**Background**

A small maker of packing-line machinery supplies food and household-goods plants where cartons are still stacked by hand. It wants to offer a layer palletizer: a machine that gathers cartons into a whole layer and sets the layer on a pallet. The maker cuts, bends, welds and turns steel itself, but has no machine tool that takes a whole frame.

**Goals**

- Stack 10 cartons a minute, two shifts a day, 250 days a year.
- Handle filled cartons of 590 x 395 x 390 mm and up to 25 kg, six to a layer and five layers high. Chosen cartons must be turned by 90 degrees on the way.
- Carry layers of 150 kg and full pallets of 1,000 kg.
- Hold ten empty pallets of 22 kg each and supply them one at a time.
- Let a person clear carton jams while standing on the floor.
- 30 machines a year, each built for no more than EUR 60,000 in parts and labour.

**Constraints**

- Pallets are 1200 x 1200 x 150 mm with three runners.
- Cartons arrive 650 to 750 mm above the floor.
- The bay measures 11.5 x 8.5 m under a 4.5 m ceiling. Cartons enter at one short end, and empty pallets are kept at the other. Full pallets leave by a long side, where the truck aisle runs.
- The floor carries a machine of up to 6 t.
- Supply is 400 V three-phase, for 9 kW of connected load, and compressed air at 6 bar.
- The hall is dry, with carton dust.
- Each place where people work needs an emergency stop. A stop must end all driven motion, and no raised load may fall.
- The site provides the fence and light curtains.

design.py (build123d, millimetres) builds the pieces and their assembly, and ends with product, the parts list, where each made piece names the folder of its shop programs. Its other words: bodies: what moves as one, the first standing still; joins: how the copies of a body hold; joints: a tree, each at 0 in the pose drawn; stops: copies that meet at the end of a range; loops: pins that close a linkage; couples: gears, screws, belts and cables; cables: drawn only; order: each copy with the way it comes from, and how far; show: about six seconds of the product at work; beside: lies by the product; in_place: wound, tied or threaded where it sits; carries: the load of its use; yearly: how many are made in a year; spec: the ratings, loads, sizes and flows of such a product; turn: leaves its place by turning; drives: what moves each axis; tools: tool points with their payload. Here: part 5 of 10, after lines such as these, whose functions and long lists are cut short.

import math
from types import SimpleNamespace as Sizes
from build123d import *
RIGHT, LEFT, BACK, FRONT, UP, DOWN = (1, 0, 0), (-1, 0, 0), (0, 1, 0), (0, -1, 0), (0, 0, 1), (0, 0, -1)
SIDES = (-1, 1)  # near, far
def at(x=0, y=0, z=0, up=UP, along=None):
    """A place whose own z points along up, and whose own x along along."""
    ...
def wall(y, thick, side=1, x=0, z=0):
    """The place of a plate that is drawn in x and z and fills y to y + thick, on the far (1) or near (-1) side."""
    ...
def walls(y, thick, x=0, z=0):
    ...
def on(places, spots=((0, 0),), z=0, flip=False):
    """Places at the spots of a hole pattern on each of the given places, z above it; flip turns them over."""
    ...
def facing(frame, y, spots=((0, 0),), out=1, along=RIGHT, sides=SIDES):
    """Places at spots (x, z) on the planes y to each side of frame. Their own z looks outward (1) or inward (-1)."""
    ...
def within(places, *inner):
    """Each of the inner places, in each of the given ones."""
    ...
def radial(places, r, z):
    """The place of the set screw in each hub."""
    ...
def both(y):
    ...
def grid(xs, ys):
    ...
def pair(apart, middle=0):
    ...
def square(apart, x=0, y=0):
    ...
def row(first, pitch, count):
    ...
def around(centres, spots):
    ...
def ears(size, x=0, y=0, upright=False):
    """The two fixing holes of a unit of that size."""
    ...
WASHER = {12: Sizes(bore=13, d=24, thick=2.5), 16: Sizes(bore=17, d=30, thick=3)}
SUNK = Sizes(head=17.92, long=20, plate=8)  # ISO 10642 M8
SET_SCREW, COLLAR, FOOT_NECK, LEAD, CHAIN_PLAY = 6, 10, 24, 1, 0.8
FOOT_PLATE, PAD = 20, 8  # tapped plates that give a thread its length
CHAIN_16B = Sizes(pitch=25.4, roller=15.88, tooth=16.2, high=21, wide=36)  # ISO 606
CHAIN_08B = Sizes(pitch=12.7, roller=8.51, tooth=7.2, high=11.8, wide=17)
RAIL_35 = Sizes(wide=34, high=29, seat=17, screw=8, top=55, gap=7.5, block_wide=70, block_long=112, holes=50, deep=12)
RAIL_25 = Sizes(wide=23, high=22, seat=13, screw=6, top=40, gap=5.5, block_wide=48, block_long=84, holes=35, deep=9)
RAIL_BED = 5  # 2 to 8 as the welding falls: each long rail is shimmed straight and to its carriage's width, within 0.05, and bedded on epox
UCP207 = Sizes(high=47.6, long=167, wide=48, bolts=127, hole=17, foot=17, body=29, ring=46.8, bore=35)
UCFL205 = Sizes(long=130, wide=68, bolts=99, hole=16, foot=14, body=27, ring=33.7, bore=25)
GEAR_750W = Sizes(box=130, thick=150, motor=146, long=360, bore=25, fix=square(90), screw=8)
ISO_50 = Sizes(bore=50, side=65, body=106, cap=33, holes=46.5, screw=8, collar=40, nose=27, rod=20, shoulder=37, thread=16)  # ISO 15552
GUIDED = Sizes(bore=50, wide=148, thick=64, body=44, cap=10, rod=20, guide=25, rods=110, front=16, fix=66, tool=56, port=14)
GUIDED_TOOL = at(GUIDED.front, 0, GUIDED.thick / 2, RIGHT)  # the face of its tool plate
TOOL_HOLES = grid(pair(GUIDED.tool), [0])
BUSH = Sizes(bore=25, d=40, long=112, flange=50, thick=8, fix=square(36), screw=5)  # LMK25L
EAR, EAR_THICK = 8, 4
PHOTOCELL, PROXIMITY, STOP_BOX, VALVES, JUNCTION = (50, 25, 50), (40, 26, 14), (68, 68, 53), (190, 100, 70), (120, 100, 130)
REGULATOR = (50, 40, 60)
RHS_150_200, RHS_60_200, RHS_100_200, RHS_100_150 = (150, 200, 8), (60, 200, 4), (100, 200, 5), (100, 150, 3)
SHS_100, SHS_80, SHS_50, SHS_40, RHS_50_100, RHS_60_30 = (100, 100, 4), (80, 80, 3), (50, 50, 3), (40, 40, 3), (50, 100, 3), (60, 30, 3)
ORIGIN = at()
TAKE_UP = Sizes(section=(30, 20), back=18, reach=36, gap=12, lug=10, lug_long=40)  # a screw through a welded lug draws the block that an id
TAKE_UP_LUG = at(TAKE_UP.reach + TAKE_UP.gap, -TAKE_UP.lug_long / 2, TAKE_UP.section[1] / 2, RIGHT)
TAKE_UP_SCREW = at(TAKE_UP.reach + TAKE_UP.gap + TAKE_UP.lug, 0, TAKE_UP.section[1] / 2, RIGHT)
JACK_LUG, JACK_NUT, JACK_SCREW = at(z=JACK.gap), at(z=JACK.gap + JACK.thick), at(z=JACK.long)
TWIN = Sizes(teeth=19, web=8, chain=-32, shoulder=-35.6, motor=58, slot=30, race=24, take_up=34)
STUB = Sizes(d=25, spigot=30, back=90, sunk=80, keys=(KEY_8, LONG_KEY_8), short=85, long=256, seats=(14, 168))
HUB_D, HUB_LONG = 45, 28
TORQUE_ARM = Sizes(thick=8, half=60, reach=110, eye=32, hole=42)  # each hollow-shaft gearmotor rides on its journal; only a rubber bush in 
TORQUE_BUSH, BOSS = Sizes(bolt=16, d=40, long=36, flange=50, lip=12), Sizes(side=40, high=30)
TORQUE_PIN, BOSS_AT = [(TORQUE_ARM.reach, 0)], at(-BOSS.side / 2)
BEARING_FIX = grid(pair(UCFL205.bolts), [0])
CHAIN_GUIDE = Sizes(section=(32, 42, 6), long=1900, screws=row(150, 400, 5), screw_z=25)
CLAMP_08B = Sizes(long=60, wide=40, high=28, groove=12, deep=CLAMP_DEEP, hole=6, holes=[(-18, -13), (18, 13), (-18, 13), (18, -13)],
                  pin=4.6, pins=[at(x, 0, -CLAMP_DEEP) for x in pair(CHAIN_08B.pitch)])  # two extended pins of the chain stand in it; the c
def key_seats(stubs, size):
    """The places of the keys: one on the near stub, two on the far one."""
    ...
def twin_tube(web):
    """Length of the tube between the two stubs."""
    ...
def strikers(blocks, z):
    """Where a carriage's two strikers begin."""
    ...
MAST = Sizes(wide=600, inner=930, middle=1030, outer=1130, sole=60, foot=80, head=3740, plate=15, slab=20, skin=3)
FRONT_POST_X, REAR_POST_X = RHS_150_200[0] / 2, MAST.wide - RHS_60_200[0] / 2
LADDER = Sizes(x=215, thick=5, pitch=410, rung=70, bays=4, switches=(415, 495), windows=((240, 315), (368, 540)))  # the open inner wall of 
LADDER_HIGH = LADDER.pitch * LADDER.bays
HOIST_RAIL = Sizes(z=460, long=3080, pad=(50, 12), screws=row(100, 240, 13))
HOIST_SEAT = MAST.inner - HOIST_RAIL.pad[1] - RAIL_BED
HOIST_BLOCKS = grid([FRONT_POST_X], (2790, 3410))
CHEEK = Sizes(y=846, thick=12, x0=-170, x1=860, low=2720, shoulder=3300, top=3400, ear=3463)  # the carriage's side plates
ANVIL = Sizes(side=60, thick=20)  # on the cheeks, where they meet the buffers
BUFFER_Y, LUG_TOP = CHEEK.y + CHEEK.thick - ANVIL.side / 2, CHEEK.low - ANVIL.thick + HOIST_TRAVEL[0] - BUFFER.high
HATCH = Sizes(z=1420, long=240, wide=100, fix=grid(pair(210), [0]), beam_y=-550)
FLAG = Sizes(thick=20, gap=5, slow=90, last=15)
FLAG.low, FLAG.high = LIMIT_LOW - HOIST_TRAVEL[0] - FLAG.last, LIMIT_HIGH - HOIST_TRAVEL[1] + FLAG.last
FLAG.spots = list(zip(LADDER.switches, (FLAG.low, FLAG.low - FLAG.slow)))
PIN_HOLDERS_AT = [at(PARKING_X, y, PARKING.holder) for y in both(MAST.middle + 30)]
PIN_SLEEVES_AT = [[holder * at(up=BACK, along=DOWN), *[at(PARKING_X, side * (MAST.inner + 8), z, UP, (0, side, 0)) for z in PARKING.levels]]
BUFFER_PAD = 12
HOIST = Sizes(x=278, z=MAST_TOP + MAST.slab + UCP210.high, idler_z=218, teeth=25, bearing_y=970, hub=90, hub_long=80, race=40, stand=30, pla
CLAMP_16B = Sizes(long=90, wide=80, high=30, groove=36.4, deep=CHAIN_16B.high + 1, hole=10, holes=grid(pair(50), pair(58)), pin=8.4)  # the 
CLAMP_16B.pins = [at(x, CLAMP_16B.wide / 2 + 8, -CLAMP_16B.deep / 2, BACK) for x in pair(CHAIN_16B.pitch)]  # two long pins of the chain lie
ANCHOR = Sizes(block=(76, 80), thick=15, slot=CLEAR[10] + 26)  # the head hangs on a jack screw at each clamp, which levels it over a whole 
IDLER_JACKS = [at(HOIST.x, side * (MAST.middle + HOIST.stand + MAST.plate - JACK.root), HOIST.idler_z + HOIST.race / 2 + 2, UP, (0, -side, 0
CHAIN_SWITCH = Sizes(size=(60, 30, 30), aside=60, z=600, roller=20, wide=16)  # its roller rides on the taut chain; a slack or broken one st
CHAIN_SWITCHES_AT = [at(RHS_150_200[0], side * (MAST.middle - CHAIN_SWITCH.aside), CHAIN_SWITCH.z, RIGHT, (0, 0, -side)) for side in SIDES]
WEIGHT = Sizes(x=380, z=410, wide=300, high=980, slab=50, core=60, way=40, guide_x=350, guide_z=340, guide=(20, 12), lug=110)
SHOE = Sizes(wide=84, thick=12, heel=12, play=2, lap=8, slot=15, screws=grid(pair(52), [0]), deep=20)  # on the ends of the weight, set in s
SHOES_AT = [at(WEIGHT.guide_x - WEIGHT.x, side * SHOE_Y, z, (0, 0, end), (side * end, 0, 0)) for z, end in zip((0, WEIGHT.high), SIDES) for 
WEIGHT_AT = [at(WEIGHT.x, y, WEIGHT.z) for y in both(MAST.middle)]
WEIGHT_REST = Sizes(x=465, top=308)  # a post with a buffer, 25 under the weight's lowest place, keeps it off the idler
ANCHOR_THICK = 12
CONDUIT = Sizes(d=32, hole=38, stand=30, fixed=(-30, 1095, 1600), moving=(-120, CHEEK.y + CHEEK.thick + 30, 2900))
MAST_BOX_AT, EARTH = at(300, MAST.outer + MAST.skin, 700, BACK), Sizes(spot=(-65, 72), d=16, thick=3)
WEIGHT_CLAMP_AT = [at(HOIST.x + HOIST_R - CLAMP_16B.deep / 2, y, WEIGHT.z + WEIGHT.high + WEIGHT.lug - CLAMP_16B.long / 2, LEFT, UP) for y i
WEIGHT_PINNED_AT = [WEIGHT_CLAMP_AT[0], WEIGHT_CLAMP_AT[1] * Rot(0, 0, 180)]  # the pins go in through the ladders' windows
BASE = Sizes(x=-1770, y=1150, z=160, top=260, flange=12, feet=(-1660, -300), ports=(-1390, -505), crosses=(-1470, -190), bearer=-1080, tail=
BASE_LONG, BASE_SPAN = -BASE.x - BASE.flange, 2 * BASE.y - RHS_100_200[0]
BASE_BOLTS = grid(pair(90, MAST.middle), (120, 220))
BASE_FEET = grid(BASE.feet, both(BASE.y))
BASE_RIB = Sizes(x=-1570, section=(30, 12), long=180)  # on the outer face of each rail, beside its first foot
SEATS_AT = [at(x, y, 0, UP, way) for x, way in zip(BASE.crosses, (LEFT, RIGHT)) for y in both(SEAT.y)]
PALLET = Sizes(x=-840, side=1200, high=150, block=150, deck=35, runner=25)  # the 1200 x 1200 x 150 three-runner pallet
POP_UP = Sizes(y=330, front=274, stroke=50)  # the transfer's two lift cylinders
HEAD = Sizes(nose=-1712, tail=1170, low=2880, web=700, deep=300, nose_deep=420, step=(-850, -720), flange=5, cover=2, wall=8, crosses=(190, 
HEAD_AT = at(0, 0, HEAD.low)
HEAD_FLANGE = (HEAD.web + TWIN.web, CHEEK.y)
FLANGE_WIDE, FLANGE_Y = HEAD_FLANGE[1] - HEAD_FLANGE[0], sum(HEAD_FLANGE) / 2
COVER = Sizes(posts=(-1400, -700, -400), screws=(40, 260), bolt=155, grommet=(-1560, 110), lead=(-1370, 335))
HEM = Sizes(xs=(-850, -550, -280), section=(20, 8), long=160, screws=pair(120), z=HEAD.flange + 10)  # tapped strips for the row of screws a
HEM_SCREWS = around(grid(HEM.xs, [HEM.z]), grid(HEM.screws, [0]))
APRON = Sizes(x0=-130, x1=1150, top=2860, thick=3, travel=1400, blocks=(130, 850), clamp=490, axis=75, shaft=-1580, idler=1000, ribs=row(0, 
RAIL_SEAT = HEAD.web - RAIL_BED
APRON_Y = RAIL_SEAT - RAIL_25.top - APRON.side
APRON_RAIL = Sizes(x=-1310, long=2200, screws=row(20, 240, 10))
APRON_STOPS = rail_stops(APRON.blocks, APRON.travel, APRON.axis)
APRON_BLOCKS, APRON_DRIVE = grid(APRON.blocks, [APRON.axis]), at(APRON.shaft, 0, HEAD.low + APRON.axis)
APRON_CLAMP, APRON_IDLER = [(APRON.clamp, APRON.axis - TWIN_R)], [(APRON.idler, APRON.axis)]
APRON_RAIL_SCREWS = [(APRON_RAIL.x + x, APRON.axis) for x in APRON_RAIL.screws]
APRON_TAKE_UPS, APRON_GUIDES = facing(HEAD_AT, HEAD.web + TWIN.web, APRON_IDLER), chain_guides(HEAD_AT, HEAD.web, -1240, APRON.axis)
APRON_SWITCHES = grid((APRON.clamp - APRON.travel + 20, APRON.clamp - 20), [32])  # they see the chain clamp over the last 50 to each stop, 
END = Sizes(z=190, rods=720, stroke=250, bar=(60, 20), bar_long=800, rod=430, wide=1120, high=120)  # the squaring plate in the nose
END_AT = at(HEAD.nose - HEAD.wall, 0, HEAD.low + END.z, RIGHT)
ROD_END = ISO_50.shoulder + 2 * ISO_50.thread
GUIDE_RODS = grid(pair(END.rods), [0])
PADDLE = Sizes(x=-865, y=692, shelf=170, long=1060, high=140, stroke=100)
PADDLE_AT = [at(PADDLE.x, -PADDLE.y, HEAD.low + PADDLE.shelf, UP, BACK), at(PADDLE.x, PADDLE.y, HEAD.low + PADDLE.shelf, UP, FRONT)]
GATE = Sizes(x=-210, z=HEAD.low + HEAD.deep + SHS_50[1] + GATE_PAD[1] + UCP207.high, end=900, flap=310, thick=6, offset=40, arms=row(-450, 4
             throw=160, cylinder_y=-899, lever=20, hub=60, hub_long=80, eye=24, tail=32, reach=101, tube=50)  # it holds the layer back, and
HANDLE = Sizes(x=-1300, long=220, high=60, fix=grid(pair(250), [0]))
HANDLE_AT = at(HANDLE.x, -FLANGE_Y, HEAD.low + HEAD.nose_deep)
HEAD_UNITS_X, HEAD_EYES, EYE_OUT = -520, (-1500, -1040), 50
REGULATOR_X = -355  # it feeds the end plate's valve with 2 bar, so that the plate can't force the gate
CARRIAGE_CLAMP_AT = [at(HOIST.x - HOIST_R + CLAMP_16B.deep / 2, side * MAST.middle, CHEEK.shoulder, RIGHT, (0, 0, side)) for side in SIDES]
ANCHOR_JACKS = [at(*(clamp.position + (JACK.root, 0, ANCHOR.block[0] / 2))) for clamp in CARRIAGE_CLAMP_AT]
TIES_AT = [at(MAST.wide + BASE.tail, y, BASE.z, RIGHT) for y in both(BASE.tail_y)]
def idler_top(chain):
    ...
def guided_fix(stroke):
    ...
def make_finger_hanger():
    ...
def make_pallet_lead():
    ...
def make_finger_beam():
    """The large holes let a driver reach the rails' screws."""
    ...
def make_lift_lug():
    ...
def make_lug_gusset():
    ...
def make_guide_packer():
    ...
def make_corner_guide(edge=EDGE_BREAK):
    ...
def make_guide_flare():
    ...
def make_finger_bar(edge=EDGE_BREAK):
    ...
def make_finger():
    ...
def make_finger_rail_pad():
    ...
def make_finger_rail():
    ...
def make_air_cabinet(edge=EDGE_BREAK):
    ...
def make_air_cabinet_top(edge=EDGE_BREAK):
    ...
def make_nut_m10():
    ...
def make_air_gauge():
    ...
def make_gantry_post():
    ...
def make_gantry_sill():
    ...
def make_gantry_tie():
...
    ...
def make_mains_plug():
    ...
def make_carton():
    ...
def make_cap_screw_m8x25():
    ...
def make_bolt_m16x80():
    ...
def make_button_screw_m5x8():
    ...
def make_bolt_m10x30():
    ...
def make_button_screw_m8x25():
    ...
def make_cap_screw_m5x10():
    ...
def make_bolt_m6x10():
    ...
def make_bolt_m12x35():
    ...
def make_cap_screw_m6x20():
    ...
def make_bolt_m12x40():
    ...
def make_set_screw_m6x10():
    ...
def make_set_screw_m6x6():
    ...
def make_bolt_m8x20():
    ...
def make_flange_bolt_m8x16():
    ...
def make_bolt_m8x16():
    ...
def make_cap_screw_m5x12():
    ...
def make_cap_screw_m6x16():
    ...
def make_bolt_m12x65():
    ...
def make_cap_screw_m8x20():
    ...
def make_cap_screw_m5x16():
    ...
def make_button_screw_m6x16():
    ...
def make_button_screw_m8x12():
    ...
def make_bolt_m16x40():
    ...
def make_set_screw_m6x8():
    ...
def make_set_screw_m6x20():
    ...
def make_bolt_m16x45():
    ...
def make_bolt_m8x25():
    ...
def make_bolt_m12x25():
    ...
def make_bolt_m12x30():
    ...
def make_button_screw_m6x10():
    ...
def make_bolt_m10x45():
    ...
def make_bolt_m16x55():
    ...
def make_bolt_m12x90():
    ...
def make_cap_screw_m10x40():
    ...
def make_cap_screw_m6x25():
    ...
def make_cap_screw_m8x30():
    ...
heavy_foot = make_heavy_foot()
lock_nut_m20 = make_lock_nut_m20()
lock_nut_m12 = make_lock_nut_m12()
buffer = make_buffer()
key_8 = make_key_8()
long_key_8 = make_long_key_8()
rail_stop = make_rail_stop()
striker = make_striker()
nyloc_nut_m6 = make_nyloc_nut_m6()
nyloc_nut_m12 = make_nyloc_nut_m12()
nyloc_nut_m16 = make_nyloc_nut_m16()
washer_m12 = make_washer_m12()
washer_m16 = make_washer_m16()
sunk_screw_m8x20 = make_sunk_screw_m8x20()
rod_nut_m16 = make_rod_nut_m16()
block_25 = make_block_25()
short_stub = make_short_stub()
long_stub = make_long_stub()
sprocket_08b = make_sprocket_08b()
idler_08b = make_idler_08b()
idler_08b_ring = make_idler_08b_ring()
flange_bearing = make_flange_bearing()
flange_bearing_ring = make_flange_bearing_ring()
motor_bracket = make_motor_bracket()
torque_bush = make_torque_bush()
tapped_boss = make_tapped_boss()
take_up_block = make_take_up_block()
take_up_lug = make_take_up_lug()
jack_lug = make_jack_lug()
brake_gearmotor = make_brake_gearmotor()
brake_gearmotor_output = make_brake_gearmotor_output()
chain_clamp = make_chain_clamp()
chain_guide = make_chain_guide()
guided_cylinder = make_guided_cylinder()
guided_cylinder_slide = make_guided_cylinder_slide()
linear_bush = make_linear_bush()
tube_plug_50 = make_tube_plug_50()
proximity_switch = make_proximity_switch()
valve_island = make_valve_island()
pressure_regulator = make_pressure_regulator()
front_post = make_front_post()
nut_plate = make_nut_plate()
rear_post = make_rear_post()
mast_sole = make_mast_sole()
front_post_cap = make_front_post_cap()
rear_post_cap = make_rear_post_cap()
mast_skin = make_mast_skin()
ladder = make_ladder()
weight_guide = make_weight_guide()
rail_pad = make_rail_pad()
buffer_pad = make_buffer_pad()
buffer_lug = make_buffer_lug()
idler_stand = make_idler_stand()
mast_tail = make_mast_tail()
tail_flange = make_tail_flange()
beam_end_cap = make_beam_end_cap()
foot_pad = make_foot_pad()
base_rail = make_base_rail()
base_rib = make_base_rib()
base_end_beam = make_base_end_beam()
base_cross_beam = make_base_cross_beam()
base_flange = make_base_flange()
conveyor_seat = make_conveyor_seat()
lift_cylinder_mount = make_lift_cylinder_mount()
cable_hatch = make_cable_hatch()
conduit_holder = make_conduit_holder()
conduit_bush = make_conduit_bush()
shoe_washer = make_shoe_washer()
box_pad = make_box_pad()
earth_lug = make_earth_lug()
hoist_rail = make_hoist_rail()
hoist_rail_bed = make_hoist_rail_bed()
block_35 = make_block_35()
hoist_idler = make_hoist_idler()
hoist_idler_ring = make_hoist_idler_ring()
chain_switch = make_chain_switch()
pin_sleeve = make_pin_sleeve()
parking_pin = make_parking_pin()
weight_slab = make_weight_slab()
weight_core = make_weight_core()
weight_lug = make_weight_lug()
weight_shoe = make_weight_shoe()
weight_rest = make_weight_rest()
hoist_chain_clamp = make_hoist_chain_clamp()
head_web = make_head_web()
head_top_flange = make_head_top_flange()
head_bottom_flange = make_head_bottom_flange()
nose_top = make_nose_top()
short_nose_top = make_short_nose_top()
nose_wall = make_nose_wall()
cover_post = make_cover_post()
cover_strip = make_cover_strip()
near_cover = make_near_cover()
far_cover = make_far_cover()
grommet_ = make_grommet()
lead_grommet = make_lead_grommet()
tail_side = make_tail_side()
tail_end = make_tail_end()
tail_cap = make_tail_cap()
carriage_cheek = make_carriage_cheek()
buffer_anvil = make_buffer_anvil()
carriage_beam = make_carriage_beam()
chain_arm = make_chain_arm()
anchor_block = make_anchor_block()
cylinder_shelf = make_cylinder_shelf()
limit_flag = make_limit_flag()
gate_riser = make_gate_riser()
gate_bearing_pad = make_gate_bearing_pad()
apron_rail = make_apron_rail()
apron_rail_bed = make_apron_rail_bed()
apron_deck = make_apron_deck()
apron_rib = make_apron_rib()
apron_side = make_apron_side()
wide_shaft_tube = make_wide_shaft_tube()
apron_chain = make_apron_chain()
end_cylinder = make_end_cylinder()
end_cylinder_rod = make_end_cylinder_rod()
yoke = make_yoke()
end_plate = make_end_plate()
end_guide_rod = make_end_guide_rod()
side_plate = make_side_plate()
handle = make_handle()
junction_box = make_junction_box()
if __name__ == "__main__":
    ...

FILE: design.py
    finger_hanger = make_finger_hanger()
    pallet_lead = make_pallet_lead()
    finger_beam = make_finger_beam()
    lift_lug = make_lift_lug()
    lug_gusset = make_lug_gusset()
    guide_packer = make_guide_packer()
    corner_guide = make_corner_guide()
    guide_flare = make_guide_flare()
    finger_bar = make_finger_bar()
    finger = make_finger()
    finger_rail_pad = make_finger_rail_pad()
    finger_rail = make_finger_rail()
    air_cabinet = make_air_cabinet()
    air_cabinet_top = make_air_cabinet_top()
    nut_m10 = make_nut_m10()
    air_gauge = make_air_gauge()
    gantry_post = make_gantry_post()
    gantry_sill = make_gantry_sill()
    gantry_tie = make_gantry_tie()
    tie_flange = make_tie_flange()
    tie_beam = make_tie_beam()
    gantry_beam = make_gantry_beam()
    station_pad = make_station_pad()
    stop_post = make_stop_post()
    stop_post_plug = make_stop_post_plug()
    gantry_web = make_gantry_web()
    gantry_end_beam = make_gantry_end_beam()
    gantry_back_beam = make_gantry_back_beam()
    post_sole = make_post_sole()
    conduit_tray = make_conduit_tray()
    conduit_arm = make_conduit_arm()
    air_unit_stand = make_air_unit_stand()
    air_service_unit = make_air_service_unit()
    gusset = make_gusset()
    table_beam = make_table_beam()
    table_horn = make_table_horn()
    table_leg = make_table_leg()
    layer_table = make_layer_table()
    table_guide = make_table_guide()
    pusher_rail = make_pusher_rail()
    pusher_rail_bed = make_pusher_rail_bed()
    pusher_chain = make_pusher_chain()
    trolley_deck = make_trolley_deck()
    trolley_bridge = make_trolley_bridge()
    trolley_beam = make_trolley_beam()
    trolley_side = make_trolley_side()
    blade_cylinder = make_blade_cylinder()
    blade_cylinder_rod = make_blade_cylinder_rod()
    blade_bush = make_blade_bush()
    bush_bed = make_bush_bed()
    blade_guide_rod = make_blade_guide_rod()
    blade_yoke = make_blade_yoke()
    blade_arm = make_blade_arm()
    pusher_blade = make_pusher_blade()
    row_chain_side = make_row_chain_side()
    row_table_side = make_row_table_side()
    row_cross = make_row_cross()
    row_leg = make_row_leg()
    row_tie = make_row_tie()
    row_stretcher = make_row_stretcher()
    row_skirt = make_row_skirt()
    row_stop = make_row_stop()
    row_filler = make_row_filler()
    stop_tab = make_stop_tab()
    arch_post = make_arch_post()
    arch_rib = make_arch_rib()
    arch_beam = make_arch_beam()
    turner_shelf = make_turner_shelf()
    turner_pad = make_turner_pad()
    turner_plate = make_turner_plate()
    steering_rail = make_steering_rail()
    steering_web = make_steering_web()
    row_guard = make_row_guard()
    row_roller = make_row_roller()
    row_roller_axle = make_row_roller_axle()
    row_loop_chain = make_row_loop_chain()
    row_drive_chain = make_row_drive_chain()
    belt_drive_side = make_belt_drive_side()
    belt_plain_side = make_belt_plain_side()
    slider_bed = make_slider_bed()
    belt_bearer = make_belt_bearer()
    belt_motor_hanger = make_belt_motor_hanger()
    upper_case_rim = make_upper_case_rim()
    lower_case_rim = make_lower_case_rim()
    sprocket_cap = make_sprocket_cap()
    belt_guard = make_belt_guard()
    incline_head_leg = make_incline_head_leg()
    incline_tail_leg = make_incline_tail_leg()
    low_belt_leg = make_low_belt_leg()
    belt_stretcher = make_belt_stretcher()
    rail_bracket = make_rail_bracket()
    belt_rail = make_belt_rail()
    short_belt_rail = make_short_belt_rail()
    head_drum = make_head_drum()
    head_drum_axle = make_head_drum_axle()
    tail_drum = make_tail_drum()
    tail_drum_axle = make_tail_drum_axle()
    incline_belt = make_incline_belt()
    low_belt = make_low_belt()
    belt_chain = make_belt_chain()
    belt_gearmotor = make_belt_gearmotor()
    belt_gearmotor_output = make_belt_gearmotor_output()
    cabinet = make_cabinet()
    cabinet_door = make_cabinet_door()
    cable_gland_strip = make_cable_gland_strip()
    mounting_plate = make_mounting_plate()
    wiring_duct = make_wiring_duct()
    terminal_strip = make_terminal_strip()
    main_switch = make_main_switch()
    isolator_handle = make_isolator_handle()
    circuit_breaker = make_circuit_breaker()
    power_supply = make_power_supply()
    controller = make_controller()
    safety_relay = make_safety_relay()
    contactor = make_contactor()
    hoist_inverter = make_hoist_inverter()
    inverter = make_inverter()
    brake_relays = make_brake_relays()
    braking_resistor = make_braking_resistor()
    touch_screen = make_touch_screen()
    reset_button = make_reset_button()
    clearing_button = make_clearing_button()
    filter_fan = make_filter_fan()
    outlet_filter = make_outlet_filter()
    mains_plug = make_mains_plug()
    carton = make_carton()
    cap_screw_m8x25 = make_cap_screw_m8x25()
    bolt_m16x80 = make_bolt_m16x80()
    button_screw_m5x8 = make_button_screw_m5x8()
    bolt_m10x30 = make_bolt_m10x30()
    button_screw_m8x25 = make_button_screw_m8x25()
    cap_screw_m5x10 = make_cap_screw_m5x10()
    bolt_m6x10 = make_bolt_m6x10()
    bolt_m12x35 = make_bolt_m12x35()
    cap_screw_m6x20 = make_cap_screw_m6x20()
    bolt_m12x40 = make_bolt_m12x40()
    set_screw_m6x10 = make_set_screw_m6x10()
    set_screw_m6x6 = make_set_screw_m6x6()
    bolt_m8x20 = make_bolt_m8x20()
    bolt_m8x16 = make_bolt_m8x16()
    flange_bolt_m8x16 = make_flange_bolt_m8x16()
    cap_screw_m5x12 = make_cap_screw_m5x12()
    cap_screw_m6x16 = make_cap_screw_m6x16()
    bolt_m12x65 = make_bolt_m12x65()
    cap_screw_m8x20 = make_cap_screw_m8x20()
    cap_screw_m5x16 = make_cap_screw_m5x16()

    button_screw_m6x16 = make_button_screw_m6x16()
    button_screw_m8x12 = make_button_screw_m8x12()
    bolt_m16x40 = make_bolt_m16x40()
    set_screw_m6x8 = make_set_screw_m6x8()
    set_screw_m6x20 = make_set_screw_m6x20()
    bolt_m16x45 = make_bolt_m16x45()
    bolt_m8x25 = make_bolt_m8x25()
    bolt_m12x25 = make_bolt_m12x25()
    bolt_m12x30 = make_bolt_m12x30()
    button_screw_m6x10 = make_button_screw_m6x10()
    bolt_m10x45 = make_bolt_m10x45()
    bolt_m16x55 = make_bolt_m16x55()
    bolt_m12x90 = make_bolt_m12x90()
    cap_screw_m10x40 = make_cap_screw_m10x40()
    cap_screw_m6x25 = make_cap_screw_m6x25()
    cap_screw_m8x30 = make_cap_screw_m8x30()
    assembly = Compound(children=[
        # Base
        *[place * base_rail for place in on(ORIGIN, grid([BASE.x], both(BASE.y)), BASE.z)],  # Base rail
        at(BASE.x + 50, -BASE_SPAN / 2, BASE.z, UP, BACK) * base_end_beam,  # Base end beam-1
        *[at(x, -BASE_SPAN / 2, BASE.top - 62, UP, BACK) * base_cross_beam for x in BASE.crosses],  # Base cross beam
        at(BASE.bearer, -BASE_SPAN / 2, MAST.sole + 50, UP, BACK) * base_cross_beam,  # Base cross beam-3
        *[place * conveyor_seat for place in on(SEATS_AT, z=BASE.top - 12)],  # Conveyor seat
        *[place * lift_cylinder_mount for place in walls(POP_UP.y + GUIDED.thick / 2, 12, PALLET.x, POP_UP.front)],  # Lift cylinder mount
        *[place * base_flange for place in [at(0, -BASE.y, BASE.z, LEFT, FRONT), at(-BASE.flange, BASE.y, BASE.z, RIGHT)]],  # Base flange
        *[place * base_rib for place in [at(BASE_RIB.x, y, BASE.z - BASE_RIB.long / 2, RIGHT, UP) for y in both(BASE.y + (RHS_100_200[0] + BASE_RIB.section[0]) / 2)]],  # Base rib
        *[at(BASE.x, y, BASE.z, LEFT) * beam_end_cap for y in both(BASE.y)],  # Beam end cap
        *[place * foot_pad for place in on(ORIGIN, BASE_FEET, MAST.sole - MAST.slab)],  # Foot pad
        *[place * lock_nut_m20 for place in on(ORIGIN, BASE_FEET, MAST.sole - MAST.slab, flip=True)],  # Lock nut M20
        *[place * heavy_foot for place in on(ORIGIN, BASE_FEET)],  # Heavy foot
        # The near upright
        at(0, -MAST.middle, MAST.sole) * mast_sole,  # Mast sole-1
        wall(MAST.middle + HOIST.stand, MAST.plate, -1, HOIST.x, HOIST.idler_z) * idler_stand,  # Idler stand-1
        at(RHS_150_200[2], -MAST.middle, 0, RIGHT) * nut_plate,  # Nut plate-1
        at(FRONT_POST_X, -MAST.middle, MAST.foot, BACK, UP) * front_post,  # Front post-1
        at(REAR_POST_X, -MAST.middle, MAST.foot, BACK, UP) * rear_post,  # Rear post-1
        at(FRONT_POST_X, -MAST.middle, MAST.head) * front_post_cap,  # Front post cap-1
        at(REAR_POST_X, -MAST.middle, MAST.head) * rear_post_cap,  # Rear post cap-1
        at(MAST.wide / 2, -MAST.outer, MAST.sole, FRONT, UP) * mast_skin,  # Mast skin-1
        at(WEIGHT.guide_x, -MAST.outer, WEIGHT.guide_z, BACK, UP) * weight_guide,  # Weight guide-1
        *[wall(MAST.inner - LADDER.thick, LADDER.thick, -1, 0, z) * ladder for z in row(MAST.head - 2 * LADDER_HIGH, LADDER_HIGH, 2)],  # Ladder
        at(WEIGHT.guide_x, -MAST.inner, WEIGHT.guide_z, FRONT, UP) * weight_guide,  # Weight guide-2
        at(FRONT_POST_X, -MAST.inner, HOIST_RAIL.z, BACK, UP) * rail_pad,  # Rail pad-1
        at(FRONT_POST_X, -BUFFER_Y, LUG_TOP - MAST.slab, UP, FRONT) * buffer_lug,  # Buffer lug-1
        at(WEIGHT_REST.x, -MAST.middle, MAST.foot, BACK, UP) * weight_rest,  # Weight rest-1
        at(WEIGHT_REST.x, -MAST.middle, WEIGHT_REST.top) * buffer_pad,  # Buffer pad-1
        at(WEIGHT_REST.x, -MAST.middle, WEIGHT_REST.top + BUFFER_PAD) * buffer,  # Buffer-1
        *[place * pin_sleeve for place in PIN_SLEEVES_AT[0]],  # Pin sleeve
        PIN_HOLDERS_AT[0] * parking_pin,  # Parking pin-1
        at(MAST.wide, -BASE.tail_y, BASE.z) * mast_tail,  # Mast tail-1
        TIES_AT[0] * tail_flange,  # Tail flange-1
        at(BASE.tail_foot, -BASE.tail_y, MAST.sole - MAST.slab) * foot_pad,  # Foot pad-5
        *[place * lock_nut_m20 for place in [at(FRONT_POST_X, -MAST.middle, MAST.sole, DOWN), at(BASE.tail_foot, -BASE.tail_y, MAST.sole - MAST.slab, DOWN)]],  # Lock nut M20
        *[place * heavy_foot for place in [at(FRONT_POST_X, -MAST.middle), at(BASE.tail_foot, -BASE.tail_y)]],  # Heavy foot
        at(FRONT_POST_X, -BUFFER_Y, LUG_TOP) * buffer,  # Buffer-2
        at(FRONT_POST_X, -HOIST_SEAT - RAIL_BED, HOIST_RAIL.z, BACK, UP) * hoist_rail_bed,  # Hoist rail bed-1
        at(FRONT_POST_X, -HOIST_SEAT, HOIST_RAIL.z, BACK, UP) * hoist_rail,  # Hoist rail-1
        *[place * cap_screw_m8x30 for place in facing(at(FRONT_POST_X, 0, HOIST_RAIL.z), HOIST_SEAT - RAIL_35.seat, grid([0], HOIST_RAIL.screws), -1, sides=[-1])],  # Cap screw M8x30
        *[place * block_35 for place in facing(ORIGIN, HOIST_SEAT, HOIST_BLOCKS, -1, UP, [-1])],  # Block 35
        at(HOIST.x, -MAST.middle, HOIST.idler_z, BACK) * hoist_idler,  # Hoist idler-1
        at(HOIST.x, -MAST.middle, HOIST.idler_z, BACK) * hoist_idler_ring,  # Hoist idler ring-1
        at(HOIST.x, -(MAST.middle - idler_top(CHAIN_16B)), HOIST.idler_z, BACK) * bolt_m16x80,  # Bolt M16x80-1
        at(HOIST.x, -(MAST.middle + HOIST.stand + MAST.plate), HOIST.idler_z, FRONT) * washer_m16,  # Washer M16-1
        at(HOIST.x, -(MAST.middle + HOIST.stand + MAST.plate + WASHER[16].thick), HOIST.idler_z, FRONT) * nyloc_nut_m16,  # Nyloc nut M16-1
        *[place * jack_lug for place in within([IDLER_JACKS[0]], JACK_LUG)],  # Jack lug
        *[place * lock_nut_m12 for place in within([IDLER_JACKS[0]], JACK_NUT)],  # Lock nut M12
        *[place * bolt_m12x65 for place in within([IDLER_JACKS[0]], JACK_SCREW)],  # Bolt M12x65
        CHAIN_SWITCHES_AT[0] * chain_switch,  # Chain switch-1
        *[place * cap_screw_m5x10 for place in on(CHAIN_SWITCHES_AT[0], ears(CHAIN_SWITCH.size), EAR_THICK)],  # Cap screw M5x10
        at(0, -MAST.middle, HATCH.z, LEFT, UP) * cable_hatch,  # Cable hatch-1
        *[place * button_screw_m5x8 for place in on(at(0, -MAST.middle, HATCH.z, LEFT, UP), HATCH.fix, 2)],  # Button screw M5x8
        WEIGHT_AT[0] * wall(WEIGHT.core / 2, WEIGHT.slab) * weight_slab,  # Weight slab-1
        *[WEIGHT_AT[0] * at(x, WEIGHT.core / 2, 0, FRONT) * weight_core for x in pair((WEIGHT.wide + WEIGHT.way) / 2)],  # Weight core
        WEIGHT_AT[0] * wall(WEIGHT.core / 2, WEIGHT.slab, -1) * weight_slab,  # Weight slab-2
        WEIGHT_CLAMP_AT[0] * weight_lug,  # Weight lug-1
        WEIGHT_PINNED_AT[0] * hoist_chain_clamp,  # Hoist chain clamp-1
        *[place * bolt_m10x30 for place in on(WEIGHT_CLAMP_AT[0], CLAMP_16B.holes, ANCHOR_THICK)],  # Bolt M10x30
        *[place * weight_shoe for place in within([WEIGHT_AT[0]], *SHOES_AT)],  # Weight shoe
        *[place * shoe_washer for place in on(within([WEIGHT_AT[0]], *SHOES_AT), SHOE.screws, SHOE.thick)],  # Shoe washer
        *[place * button_screw_m8x25 for place in on(within([WEIGHT_AT[0]], *SHOES_AT), SHOE.screws, SHOE.thick + 2)],  # Button screw M8x25
        # The far upright
        at(0, MAST.middle, MAST.sole) * mast_sole,  # Mast sole-2
        wall(MAST.middle + HOIST.stand, MAST.plate, 1, HOIST.x, HOIST.idler_z) * idler_stand,  # Idler stand-2
        at(RHS_150_200[2], MAST.middle, 0, RIGHT) * nut_plate,  # Nut plate-2
        at(FRONT_POST_X, MAST.middle, MAST.foot, BACK, UP) * front_post,  # Front post-2
        at(REAR_POST_X, MAST.middle, MAST.foot, BACK, UP) * rear_post,  # Rear post-2
        at(FRONT_POST_X, MAST.middle, MAST.head) * front_post_cap,  # Front post cap-2
        at(REAR_POST_X, MAST.middle, MAST.head) * rear_post_cap,  # Rear post cap-2
        at(MAST.wide / 2, MAST.outer, MAST.sole, BACK, UP) * mast_skin,  # Mast skin-2
        at(WEIGHT.guide_x, MAST.outer, WEIGHT.guide_z, FRONT, UP) * weight_guide,  # Weight guide-3
        *[wall(MAST.inner - LADDER.thick, LADDER.thick, 1, 0, z) * ladder for z in row(MAST.head - 2 * LADDER_HIGH, LADDER_HIGH, 2)],  # Ladder
        at(WEIGHT.guide_x, MAST.inner, WEIGHT.guide_z, BACK, UP) * weight_guide,  # Weight guide-4
        at(FRONT_POST_X, MAST.inner, HOIST_RAIL.z, FRONT, UP) * rail_pad,  # Rail pad-2
        at(FRONT_POST_X, BUFFER_Y, LUG_TOP - MAST.slab, UP, BACK) * buffer_lug,  # Buffer lug-2
        at(WEIGHT_REST.x, MAST.middle, MAST.foot, BACK, UP) * weight_rest,  # Weight rest-2
        at(WEIGHT_REST.x, MAST.middle, WEIGHT_REST.top) * buffer_pad,  # Buffer pad-2
        at(WEIGHT_REST.x, MAST.middle, WEIGHT_REST.top + BUFFER_PAD) * buffer,  # Buffer-3
        *[place * pin_sleeve for place in PIN_SLEEVES_AT[1]],  # Pin sleeve
        PIN_HOLDERS_AT[1] * parking_pin,  # Parking pin-2
        at(MAST.wide, BASE.tail_y, BASE.z) * mast_tail,  # Mast tail-2
        TIES_AT[1] * tail_flange,  # Tail flange-2
        at(BASE.tail_foot, BASE.tail_y, MAST.sole - MAST.slab) * foot_pad,  # Foot pad-6
        at(*CONDUIT.fixed) * conduit_holder,  # Conduit holder-1
        MAST_BOX_AT * box_pad,  # Box pad-1
        at(*CONDUIT.fixed) * conduit_bush,  # Conduit bush-1
        MAST_BOX_AT * at(0, 0, PAD) * junction_box,  # Junction box-1
        *[place * cap_screw_m5x10 for place in on(MAST_BOX_AT, ears(JUNCTION), PAD + EAR_THICK)],  # Cap screw M5x10
        MAST_BOX_AT * at(*EARTH.spot, PAD) * earth_lug,  # Earth lug-1
        MAST_BOX_AT * at(*EARTH.spot, PAD + EARTH.thick) * bolt_m6x10,  # Bolt M6x10-1
        *[place * lock_nut_m20 for place in [at(FRONT_POST_X, MAST.middle, MAST.sole, DOWN), at(BASE.tail_foot, BASE.tail_y, MAST.sole - MAST.slab, DOWN)]],  # Lock nut M20
        *[place * heavy_foot for place in [at(FRONT_POST_X, MAST.middle), at(BASE.tail_foot, BASE.tail_y)]],  # Heavy foot
        at(FRONT_POST_X, BUFFER_Y, LUG_TOP) * buffer,  # Buffer-4
        at(FRONT_POST_X, HOIST_SEAT + RAIL_BED, HOIST_RAIL.z, FRONT, UP) * hoist_rail_bed,  # Hoist rail bed-2
        at(FRONT_POST_X, HOIST_SEAT, HOIST_RAIL.z, FRONT, UP) * hoist_rail,  # Hoist rail-2
        *[place * cap_screw_m8x30 for place in facing(at(FRONT_POST_X, 0, HOIST_RAIL.z), HOIST_SEAT - RAIL_35.seat, grid([0], HOIST_RAIL.screws), -1, sides=[1])],  # Cap screw M8x30
        *[place * block_35 for place in facing(ORIGIN, HOIST_SEAT, HOIST_BLOCKS, -1, UP, [1])],  # Block 35
        at(HOIST.x, MAST.middle, HOIST.idler_z, FRONT) * hoist_idler,  # Hoist idler-2
        at(HOIST.x, MAST.middle, HOIST.idler_z, FRONT) * hoist_idler_ring,  # Hoist idler ring-2
        at(HOIST.x, (MAST.middle - idler_top(CHAIN_16B)), HOIST.idler_z, FRONT) * bolt_m16x80,  # Bolt M16x80-2
        at(HOIST.x, (MAST.middle + HOIST.stand + MAST.plate), HOIST.idler_z, BACK) * washer_m16,  # Washer M16-2
        at(HOIST.x, (MAST.middle + HOIST.stand + MAST.plate + WASHER[16].thick), HOIST.idler_z, BACK) * nyloc_nut_m16,  # Nyloc nut M16-2
        *[place * jack_lug for place in within([IDLER_JACKS[1]], JACK_LUG)],  # Jack lug
        *[place * lock_nut_m12 for place in within([IDLER_JACKS[1]], JACK_NUT)],  # Lock nut M12
        *[place * bolt_m12x65 for place in within([IDLER_JACKS[1]], JACK_SCREW)],  # Bolt M12x65
        CHAIN_SWITCHES_AT[1] * chain_switch,  # Chain switch-2
        *[place * cap_screw_m5x10 for place in on(CHAIN_SWITCHES_AT[1], ears(CHAIN_SWITCH.size), EAR_THICK)],  # Cap screw M5x10
        at(0, MAST.middle, HATCH.z, LEFT, UP) * cable_hatch,  # Cable hatch-2
        *[place * button_screw_m5x8 for place in on(at(0, MAST.middle, HATCH.z, LEFT, UP), HATCH.fix, 2)],  # Button screw M5x8
        WEIGHT_AT[1] * wall(WEIGHT.core / 2, WEIGHT.slab) * weight_slab,  # Weight slab-3
        *[WEIGHT_AT[1] * at(x, WEIGHT.core / 2, 0, FRONT) * weight_core for x in pair((WEIGHT.wide + WEIGHT.way) / 2)],  # Weight core
        WEIGHT_AT[1] * wall(WEIGHT.core / 2, WEIGHT.slab, -1) * weight_slab,  # Weight slab-4
        WEIGHT_CLAMP_AT[1] * weight_lug,  # Weight lug-2
        WEIGHT_PINNED_AT[1] * hoist_chain_clamp,  # Hoist chain clamp-2
        *[place * bolt_m10x30 for place in on(WEIGHT_CLAMP_AT[1], CLAMP_16B.holes, ANCHOR_THICK)],  # Bolt M10x30
        *[place * weight_shoe for place in within([WEIGHT_AT[1]], *SHOES_AT)],  # Weight shoe
        *[place * shoe_washer for place in on(within([WEIGHT_AT[1]], *SHOES_AT), SHOE.screws, SHOE.thick)],  # Shoe washer
        *[place * button_screw_m8x25 for place in on(within([WEIGHT_AT[1]], *SHOES_AT), SHOE.screws, SHOE.thick + 2)],  # Button screw M8x25
        *[at(-BASE.flange, side * y, z, LEFT) * bolt_m12x35 for y, z in BASE_BOLTS for side in SIDES],  # Bolt M12x35
        # Head: the welded frame
        *[at(x, -CHEEK.y, CHEEK.low + SHS_100[1] / 2, UP, BACK) * carriage_beam for x in HEAD.crosses],  # Carriage beam
        *[place * head_web for place in walls(HEAD.web, TWIN.web, 0, HEAD.low)],  # Head web
        END_AT * nose_wall,  # Nose wall-1
        *[place * cylinder_shelf for place in on(PADDLE_AT, z=-8)],  # Cylinder shelf
        *[place * head_bottom_flange for place in on(HEAD_AT, grid([0], both(FLANGE_Y)))],  # Head bottom flange
        *[place * head_top_flange for place in on(HEAD_AT, grid([0], both(FLANGE_Y)), HEAD.deep - HEAD.flange)],  # Head top flange
        at(0, -HEAD_FLANGE[0], HEAD.low, UP, FRONT) * nose_top,  # Nose top-1
        at(0, HEAD_FLANGE[1], HEAD.low, UP, FRONT) * short_nose_top,  # Short nose top-1
        *[wall(CHEEK.y - 8, 8, side, x, HEAD.low) * cover_post for side, x in grid(SIDES, COVER.posts)],  # Cover post
        *[place * cover_strip for place in facing(HEAD_AT, CHEEK.y - HEM.section[1], grid(HEM.xs, [HEM.z]))],  # Cover strip
        *[place * gate_riser for place in on(HEAD_AT, grid([GATE.x - UCP207.long / 2], both(FLANGE_Y)), HEAD.deep + SHS_50[1] / 2)],  # Gate riser
        *[place * gate_bearing_pad for place in on(HEAD_AT, grid([GATE.x - UCP207.long / 2], both(FLANGE_Y)), HEAD.deep + SHS_50[1])],  # Gate bearing pad
        *[place * carriage_cheek for place in walls(CHEEK.y, CHEEK.thick, 0, HEAD.low)],  # Carriage cheek
        *[at(FRONT_POST_X, y, z) * buffer_anvil for z, y in grid((CHEEK.low - ANVIL.thick, CHEEK.ear), both(BUFFER_Y))],  # Buffer anvil
        *[at(x - FLAG.thick / 2, CHEEK.y + CHEEK.thick, z, RIGHT) * limit_flag for x, z in FLAG.spots],  # Limit flag
        *[place * tail_side for place in walls(CHEEK.y, 3, 0, HEAD.low)],  # Tail side
        *[at(HEAD.tail, y, HEAD.low + HEAD.deep / 2, RIGHT) * tail_end for y in pair(HEAD.web + CHEEK.y)],  # Tail end
        *[place * chain_arm for place in CARRIAGE_CLAMP_AT],  # Chain arm
        at(*CONDUIT.moving, UP, BACK) * conduit_holder,  # Conduit holder-2
        *[place * hoist_chain_clamp for place in CARRIAGE_CLAMP_AT],  # Hoist chain clamp
        *[place * anchor_block for place in on(CARRIAGE_CLAMP_AT, z=ANCHOR_THICK)],  # Anchor block
        *[place * bolt_m10x45 for place in on(CARRIAGE_CLAMP_AT, CLAMP_16B.holes, ANCHOR_THICK + ANCHOR.thick)],  # Bolt M10x45
        *[place * jack_lug for place in within(ANCHOR_JACKS, JACK_LUG)],  # Jack lug
        *[place * lock_nut_m12 for place in within(ANCHOR_JACKS, JACK_NUT)],  # Lock nut M12
        *[place * bolt_m12x65 for place in within(ANCHOR_JACKS, JACK_SCREW)],  # Bolt M12x65
        # Apron and its drive
        *[place * apron_rail for place in facing(HEAD_AT, RAIL_SEAT, [(APRON_RAIL.x, APRON.axis)], -1)],  # Apron rail
        *[place * apron_rail_bed for place in facing(HEAD_AT, HEAD.web, [(APRON_RAIL.x, APRON.axis)], -1)],  # Apron rail bed
        *[place * cap_screw_m6x25 for place in facing(HEAD_AT, RAIL_SEAT - RAIL_25.seat, APRON_RAIL_SCREWS, -1)],  # Cap screw M6x25
        *[place * block_25 for place in facing(HEAD_AT, RAIL_SEAT, APRON_BLOCKS, -1)],  # Block 25
        *[place * rail_stop for place in facing(HEAD_AT, HEAD.web, APRON_STOPS, -1)],  # Rail stop
        *[place * bolt_m12x40 for place in facing(APRON_DRIVE, HEAD.web, BEARING_FIX, -1)],  # Bolt M12x40
        APRON_DRIVE * at(0, -twin_tube(HEAD.web) / 2, 0, UP, BACK) * wide_shaft_tube,  # Wide shaft tube-1
        *[place * short_stub for place in facing(APRON_DRIVE, HEAD.web + TWIN.shoulder, sides=[-1])],  # Short stub
        *[place * long_stub for place in facing(APRON_DRIVE, HEAD.web + TWIN.shoulder, sides=[1])],  # Long stub
        *[place * key_8 for place in key_seats(facing(APRON_DRIVE, HEAD.web + TWIN.shoulder), STUB)[:2]],  # Key 8
        *[place * sprocket_08b for place in facing(APRON_DRIVE, HEAD.web + TWIN.chain)],  # Sprocket 08B
        *[place * set_screw_m6x10 for place in radial(facing(APRON_DRIVE, HEAD.web + TWIN.chain), HUB_D / 2, HUB_LONG / 2)],  # Set screw M6x10
        *[place * flange_bearing for place in facing(APRON_DRIVE, HEAD.web + TWIN.web)],  # Flange bearing
        *[place * flange_bearing_ring for place in facing(APRON_DRIVE, HEAD.web + TWIN.web)],  # Flange bearing ring
        *[place * washer_m12 for place in facing(APRON_DRIVE, HEAD.web + TWIN.web + UCFL205.foot, BEARING_FIX)],  # Washer M12
        *[place * nyloc_nut_m12 for place in facing(APRON_DRIVE, HEAD.web + TWIN.web + UCFL205.foot + WASHER[12].thick, BEARING_FIX)],  # Nyloc nut M12
        *[place * set_screw_m6x6 for place in radial(facing(APRON_DRIVE, HEAD.web + TWIN.web, along=RIGHT), STUB.d / 2 + 6, UCFL205.body + COLLAR / 2)],  # Set screw M6x6
        key_seats(facing(APRON_DRIVE, HEAD.web + TWIN.shoulder), STUB)[2] * long_key_8,  # Long key 8-1
        *[place * brake_gearmotor for place in facing(APRON_DRIVE, HEAD.web + TWIN.motor, along=UP, sides=[1])],  # Brake gearmotor
        *[place * brake_gearmotor_output for place in facing(APRON_DRIVE, HEAD.web + TWIN.motor, sides=[1])],  # Brake gearmotor output
        *[place * motor_bracket for place in facing(APRON_DRIVE, HEAD.web + TWIN.motor - TORQUE_ARM.thick, sides=[1])],  # Motor bracket
        *[place * bolt_m8x20 for place in on(facing(APRON_DRIVE, HEAD.web + TWIN.motor, along=UP, sides=[1]), GEAR_750W.fix, -TORQUE_ARM.thick, flip=True)],  # Bolt M8x20
        *[place * tapped_boss for place in within(facing(APRON_DRIVE, HEAD.web + TWIN.web, TORQUE_PIN, sides=[1]), BOSS_AT)],  # Tapped boss
        *[place * torque_bush for place in facing(APRON_DRIVE, HEAD.web + TWIN.web + BOSS.high, TORQUE_PIN, sides=[1])],  # Torque bush
        *[place * bolt_m16x55 for place in facing(APRON_DRIVE, HEAD.web + TWIN.web + BOSS.high + TORQUE_BUSH.long, TORQUE_PIN, sides=[1])],  # Bolt M16x55
        *[place * set_screw_m6x6 for place in radial(facing(APRON_DRIVE, HEAD.web + TWIN.motor, sides=[1]), STUB.d / 2 + 6, GEAR_750W.thick + COLLAR / 2)],  # Set screw M6x6
        *[place * proximity_switch for place in facing(HEAD_AT, HEAD.web, APRON_SWITCHES, -1, sides=[1])],  # Proximity switch
        *[place * cap_screw_m5x12 for place in facing(HEAD_AT, HEAD.web - EAR_THICK, around(APRON_SWITCHES, ears(PROXIMITY)), -1, sides=[1])],  # Cap screw M5x12
        at(0, 0, APRON.top - APRON.thick) * apron_deck,  # Apron deck-1
        *[at(x, -APRON_Y, APRON.top - APRON.thick - RHS_60_30[1] / 2, UP, BACK) * apron_rib for x in APRON.ribs],  # Apron rib
        *[place * apron_side for place in walls(APRON_Y, APRON.side, 0, HEAD.low)],  # Apron side
        *[place * striker for place in facing(HEAD_AT, APRON_Y + APRON.side, strikers(APRON.blocks, APRON.axis))],  # Striker
        facing(HEAD_AT, RAIL_SEAT - RAIL_25.top, APRON_CLAMP, -1)[0] * chain_clamp,  # Chain clamp-1
        facing(HEAD_AT, RAIL_SEAT - RAIL_25.top, APRON_CLAMP, -1)[1] * chain_clamp,  # Chain clamp-2
        *[place * cap_screw_m6x16 for place in facing(HEAD_AT, APRON_Y, around(APRON_BLOCKS, square(RAIL_25.holes)) + around(APRON_CLAMP, CLAMP_08B.holes), -1)],  # Cap screw M6x16
        *[place * chain_guide for place in APRON_GUIDES.at],  # Chain guide
        *[place * cap_screw_m5x12 for place in facing(HEAD_AT, HEAD.web - CHAIN_GUIDE.section[2], APRON_GUIDES.screws, -1)],  # Cap screw M5x12
        *[place * idler_08b for place in facing(HEAD_AT, HEAD.web + TWIN.chain, APRON_IDLER, -1)],  # Idler 08B
        *[place * idler_08b_ring for place in facing(HEAD_AT, HEAD.web + TWIN.chain, APRON_IDLER, -1)],  # Idler 08B ring
        *[place * bolt_m12x90 for place in facing(HEAD_AT, HEAD.web + TWIN.chain - idler_top(CHAIN_08B), APRON_IDLER, -1)],  # Bolt M12x90
        *[place * take_up_lug for place in within(APRON_TAKE_UPS, TAKE_UP_LUG)],  # Take up lug
        *[place * take_up_block for place in APRON_TAKE_UPS],  # Take up block
        *[place * cap_screw_m10x40 for place in within(APRON_TAKE_UPS, TAKE_UP_SCREW)],  # Cap screw M10x40
        *[place * washer_m12 for place in facing(HEAD_AT, HEAD.web + TWIN.web + TAKE_UP.section[1], APRON_IDLER)],  # Washer M12
        *[place * nyloc_nut_m12 for place in facing(HEAD_AT, HEAD.web + TWIN.web + TAKE_UP.section[1] + WASHER[12].thick, APRON_IDLER)],  # Nyloc nut M12
        *[APRON_DRIVE * at(0, y, 0, FRONT) * apron_chain for y in both(HEAD.web + TWIN.chain)],  # Apron chain
        # Squaring plates
        END_AT * end_cylinder,  # End cylinder-1
        END_AT * end_cylinder_rod,  # End cylinder rod-1
        *[place * cap_screw_m8x20 for place in on(END_AT, square(ISO_50.holes), HEAD.wall)],  # Cap screw M8x20
        *[place * linear_bush for place in on(END_AT, GUIDE_RODS, flip=True)],  # Linear bush
        *[place * cap_screw_m5x16 for place in on(END_AT, around(GUIDE_RODS, BUSH.fix), -BUSH.thick, flip=True)],  # Cap screw M5x16
        *[place * rod_nut_m16 for place in on(END_AT, z=ROD_END - END.bar[1] - 8)],  # Rod nut M16
        END_AT * at(-END.bar_long / 2, 0, ROD_END - END.bar[1]) * yoke,  # Yoke-1
        END_AT * at(0, 0, ROD_END) * end_plate,  # End plate-1
        *[place * end_guide_rod for place in on(END_AT, GUIDE_RODS, ROD_END - END.bar[1], flip=True)],  # End guide rod
        *[place * guided_cylinder for place in PADDLE_AT],  # Guided cylinder
        *[place * guided_cylinder_slide for place in PADDLE_AT],  # Guided cylinder slide
        *[place * bolt_m8x20 for place in on(PADDLE_AT, guided_fix(PADDLE.stroke), -8, flip=True)],  # Bolt M8x20
        *[place * side_plate for place in within(PADDLE_AT, GUIDED_TOOL)],  # Side plate
        *[place * sunk_screw_m8x20 for place in on(within(PADDLE_AT, GUIDED_TOOL), TOOL_HOLES, SUNK.plate)],  # Sunk screw M8x20
        # Covers, valves and sensors
        HANDLE_AT * handle,  # Handle-1
        *[place * button_screw_m6x16 for place in on(HANDLE_AT, HANDLE.fix, 6)],  # Button screw M6x16
        *[place * nyloc_nut_m6 for place in on(HANDLE_AT, HANDLE.fix, -3, flip=True)],  # Nyloc nut M6
        wall(CHEEK.y, HEAD.cover, -1, 0, HEAD.low) * near_cover,  # Near cover-1
        wall(CHEEK.y, HEAD.cover, 1, 0, HEAD.low) * far_cover,  # Far cover-1
        *[place * button_screw_m8x12 for place in facing(HEAD_AT, CHEEK.y + HEAD.cover, grid(COVER.posts, COVER.screws))],  # Button screw M8x12
        *[place * button_screw_m6x10 for place in facing(HEAD_AT, CHEEK.y + HEAD.cover, HEM_SCREWS)],  # Button screw M6x10
        *[place * grommet_ for place in facing(HEAD_AT, CHEEK.y, [COVER.grommet], sides=[-1])],  # Grommet
        *[place * tail_cap for place in facing(HEAD_AT, CHEEK.y, APRON_IDLER)],  # Tail cap
        *[place * lead_grommet for place in facing(HEAD_AT, CHEEK.y, [COVER.lead], sides=[-1])],  # Lead grommet
        at(*CONDUIT.moving) * conduit_bush,  # Conduit bush-2
        *[HEAD_AT * at(GATE.x + end * UCP207.long / 2, y, HEAD.deep + SHS_50[1] / 2, (end, 0, 0)) * tube_plug_50 for end, y in grid(SIDES, both(FLANGE_Y))],  # Tube plug 50
        at(HEAD_UNITS_X, -FLANGE_Y, HEAD.low + HEAD.deep) * valve_island,  # Valve island-1
        at(REGULATOR_X, -FLANGE_Y, HEAD.low + HEAD.deep) * pressure_regulator,  # Pressure regulator-1
        *[place * cap_screw_m5x10 for place in on(HEAD_AT, ears(REGULATOR, REGULATOR_X, -FLANGE_Y), HEAD.deep + EAR_THICK)],  # Cap screw M5x10
        at(HEAD_UNITS_X, FLANGE_Y, HEAD.low + HEAD.deep) * junction_box,  # Junction box-2
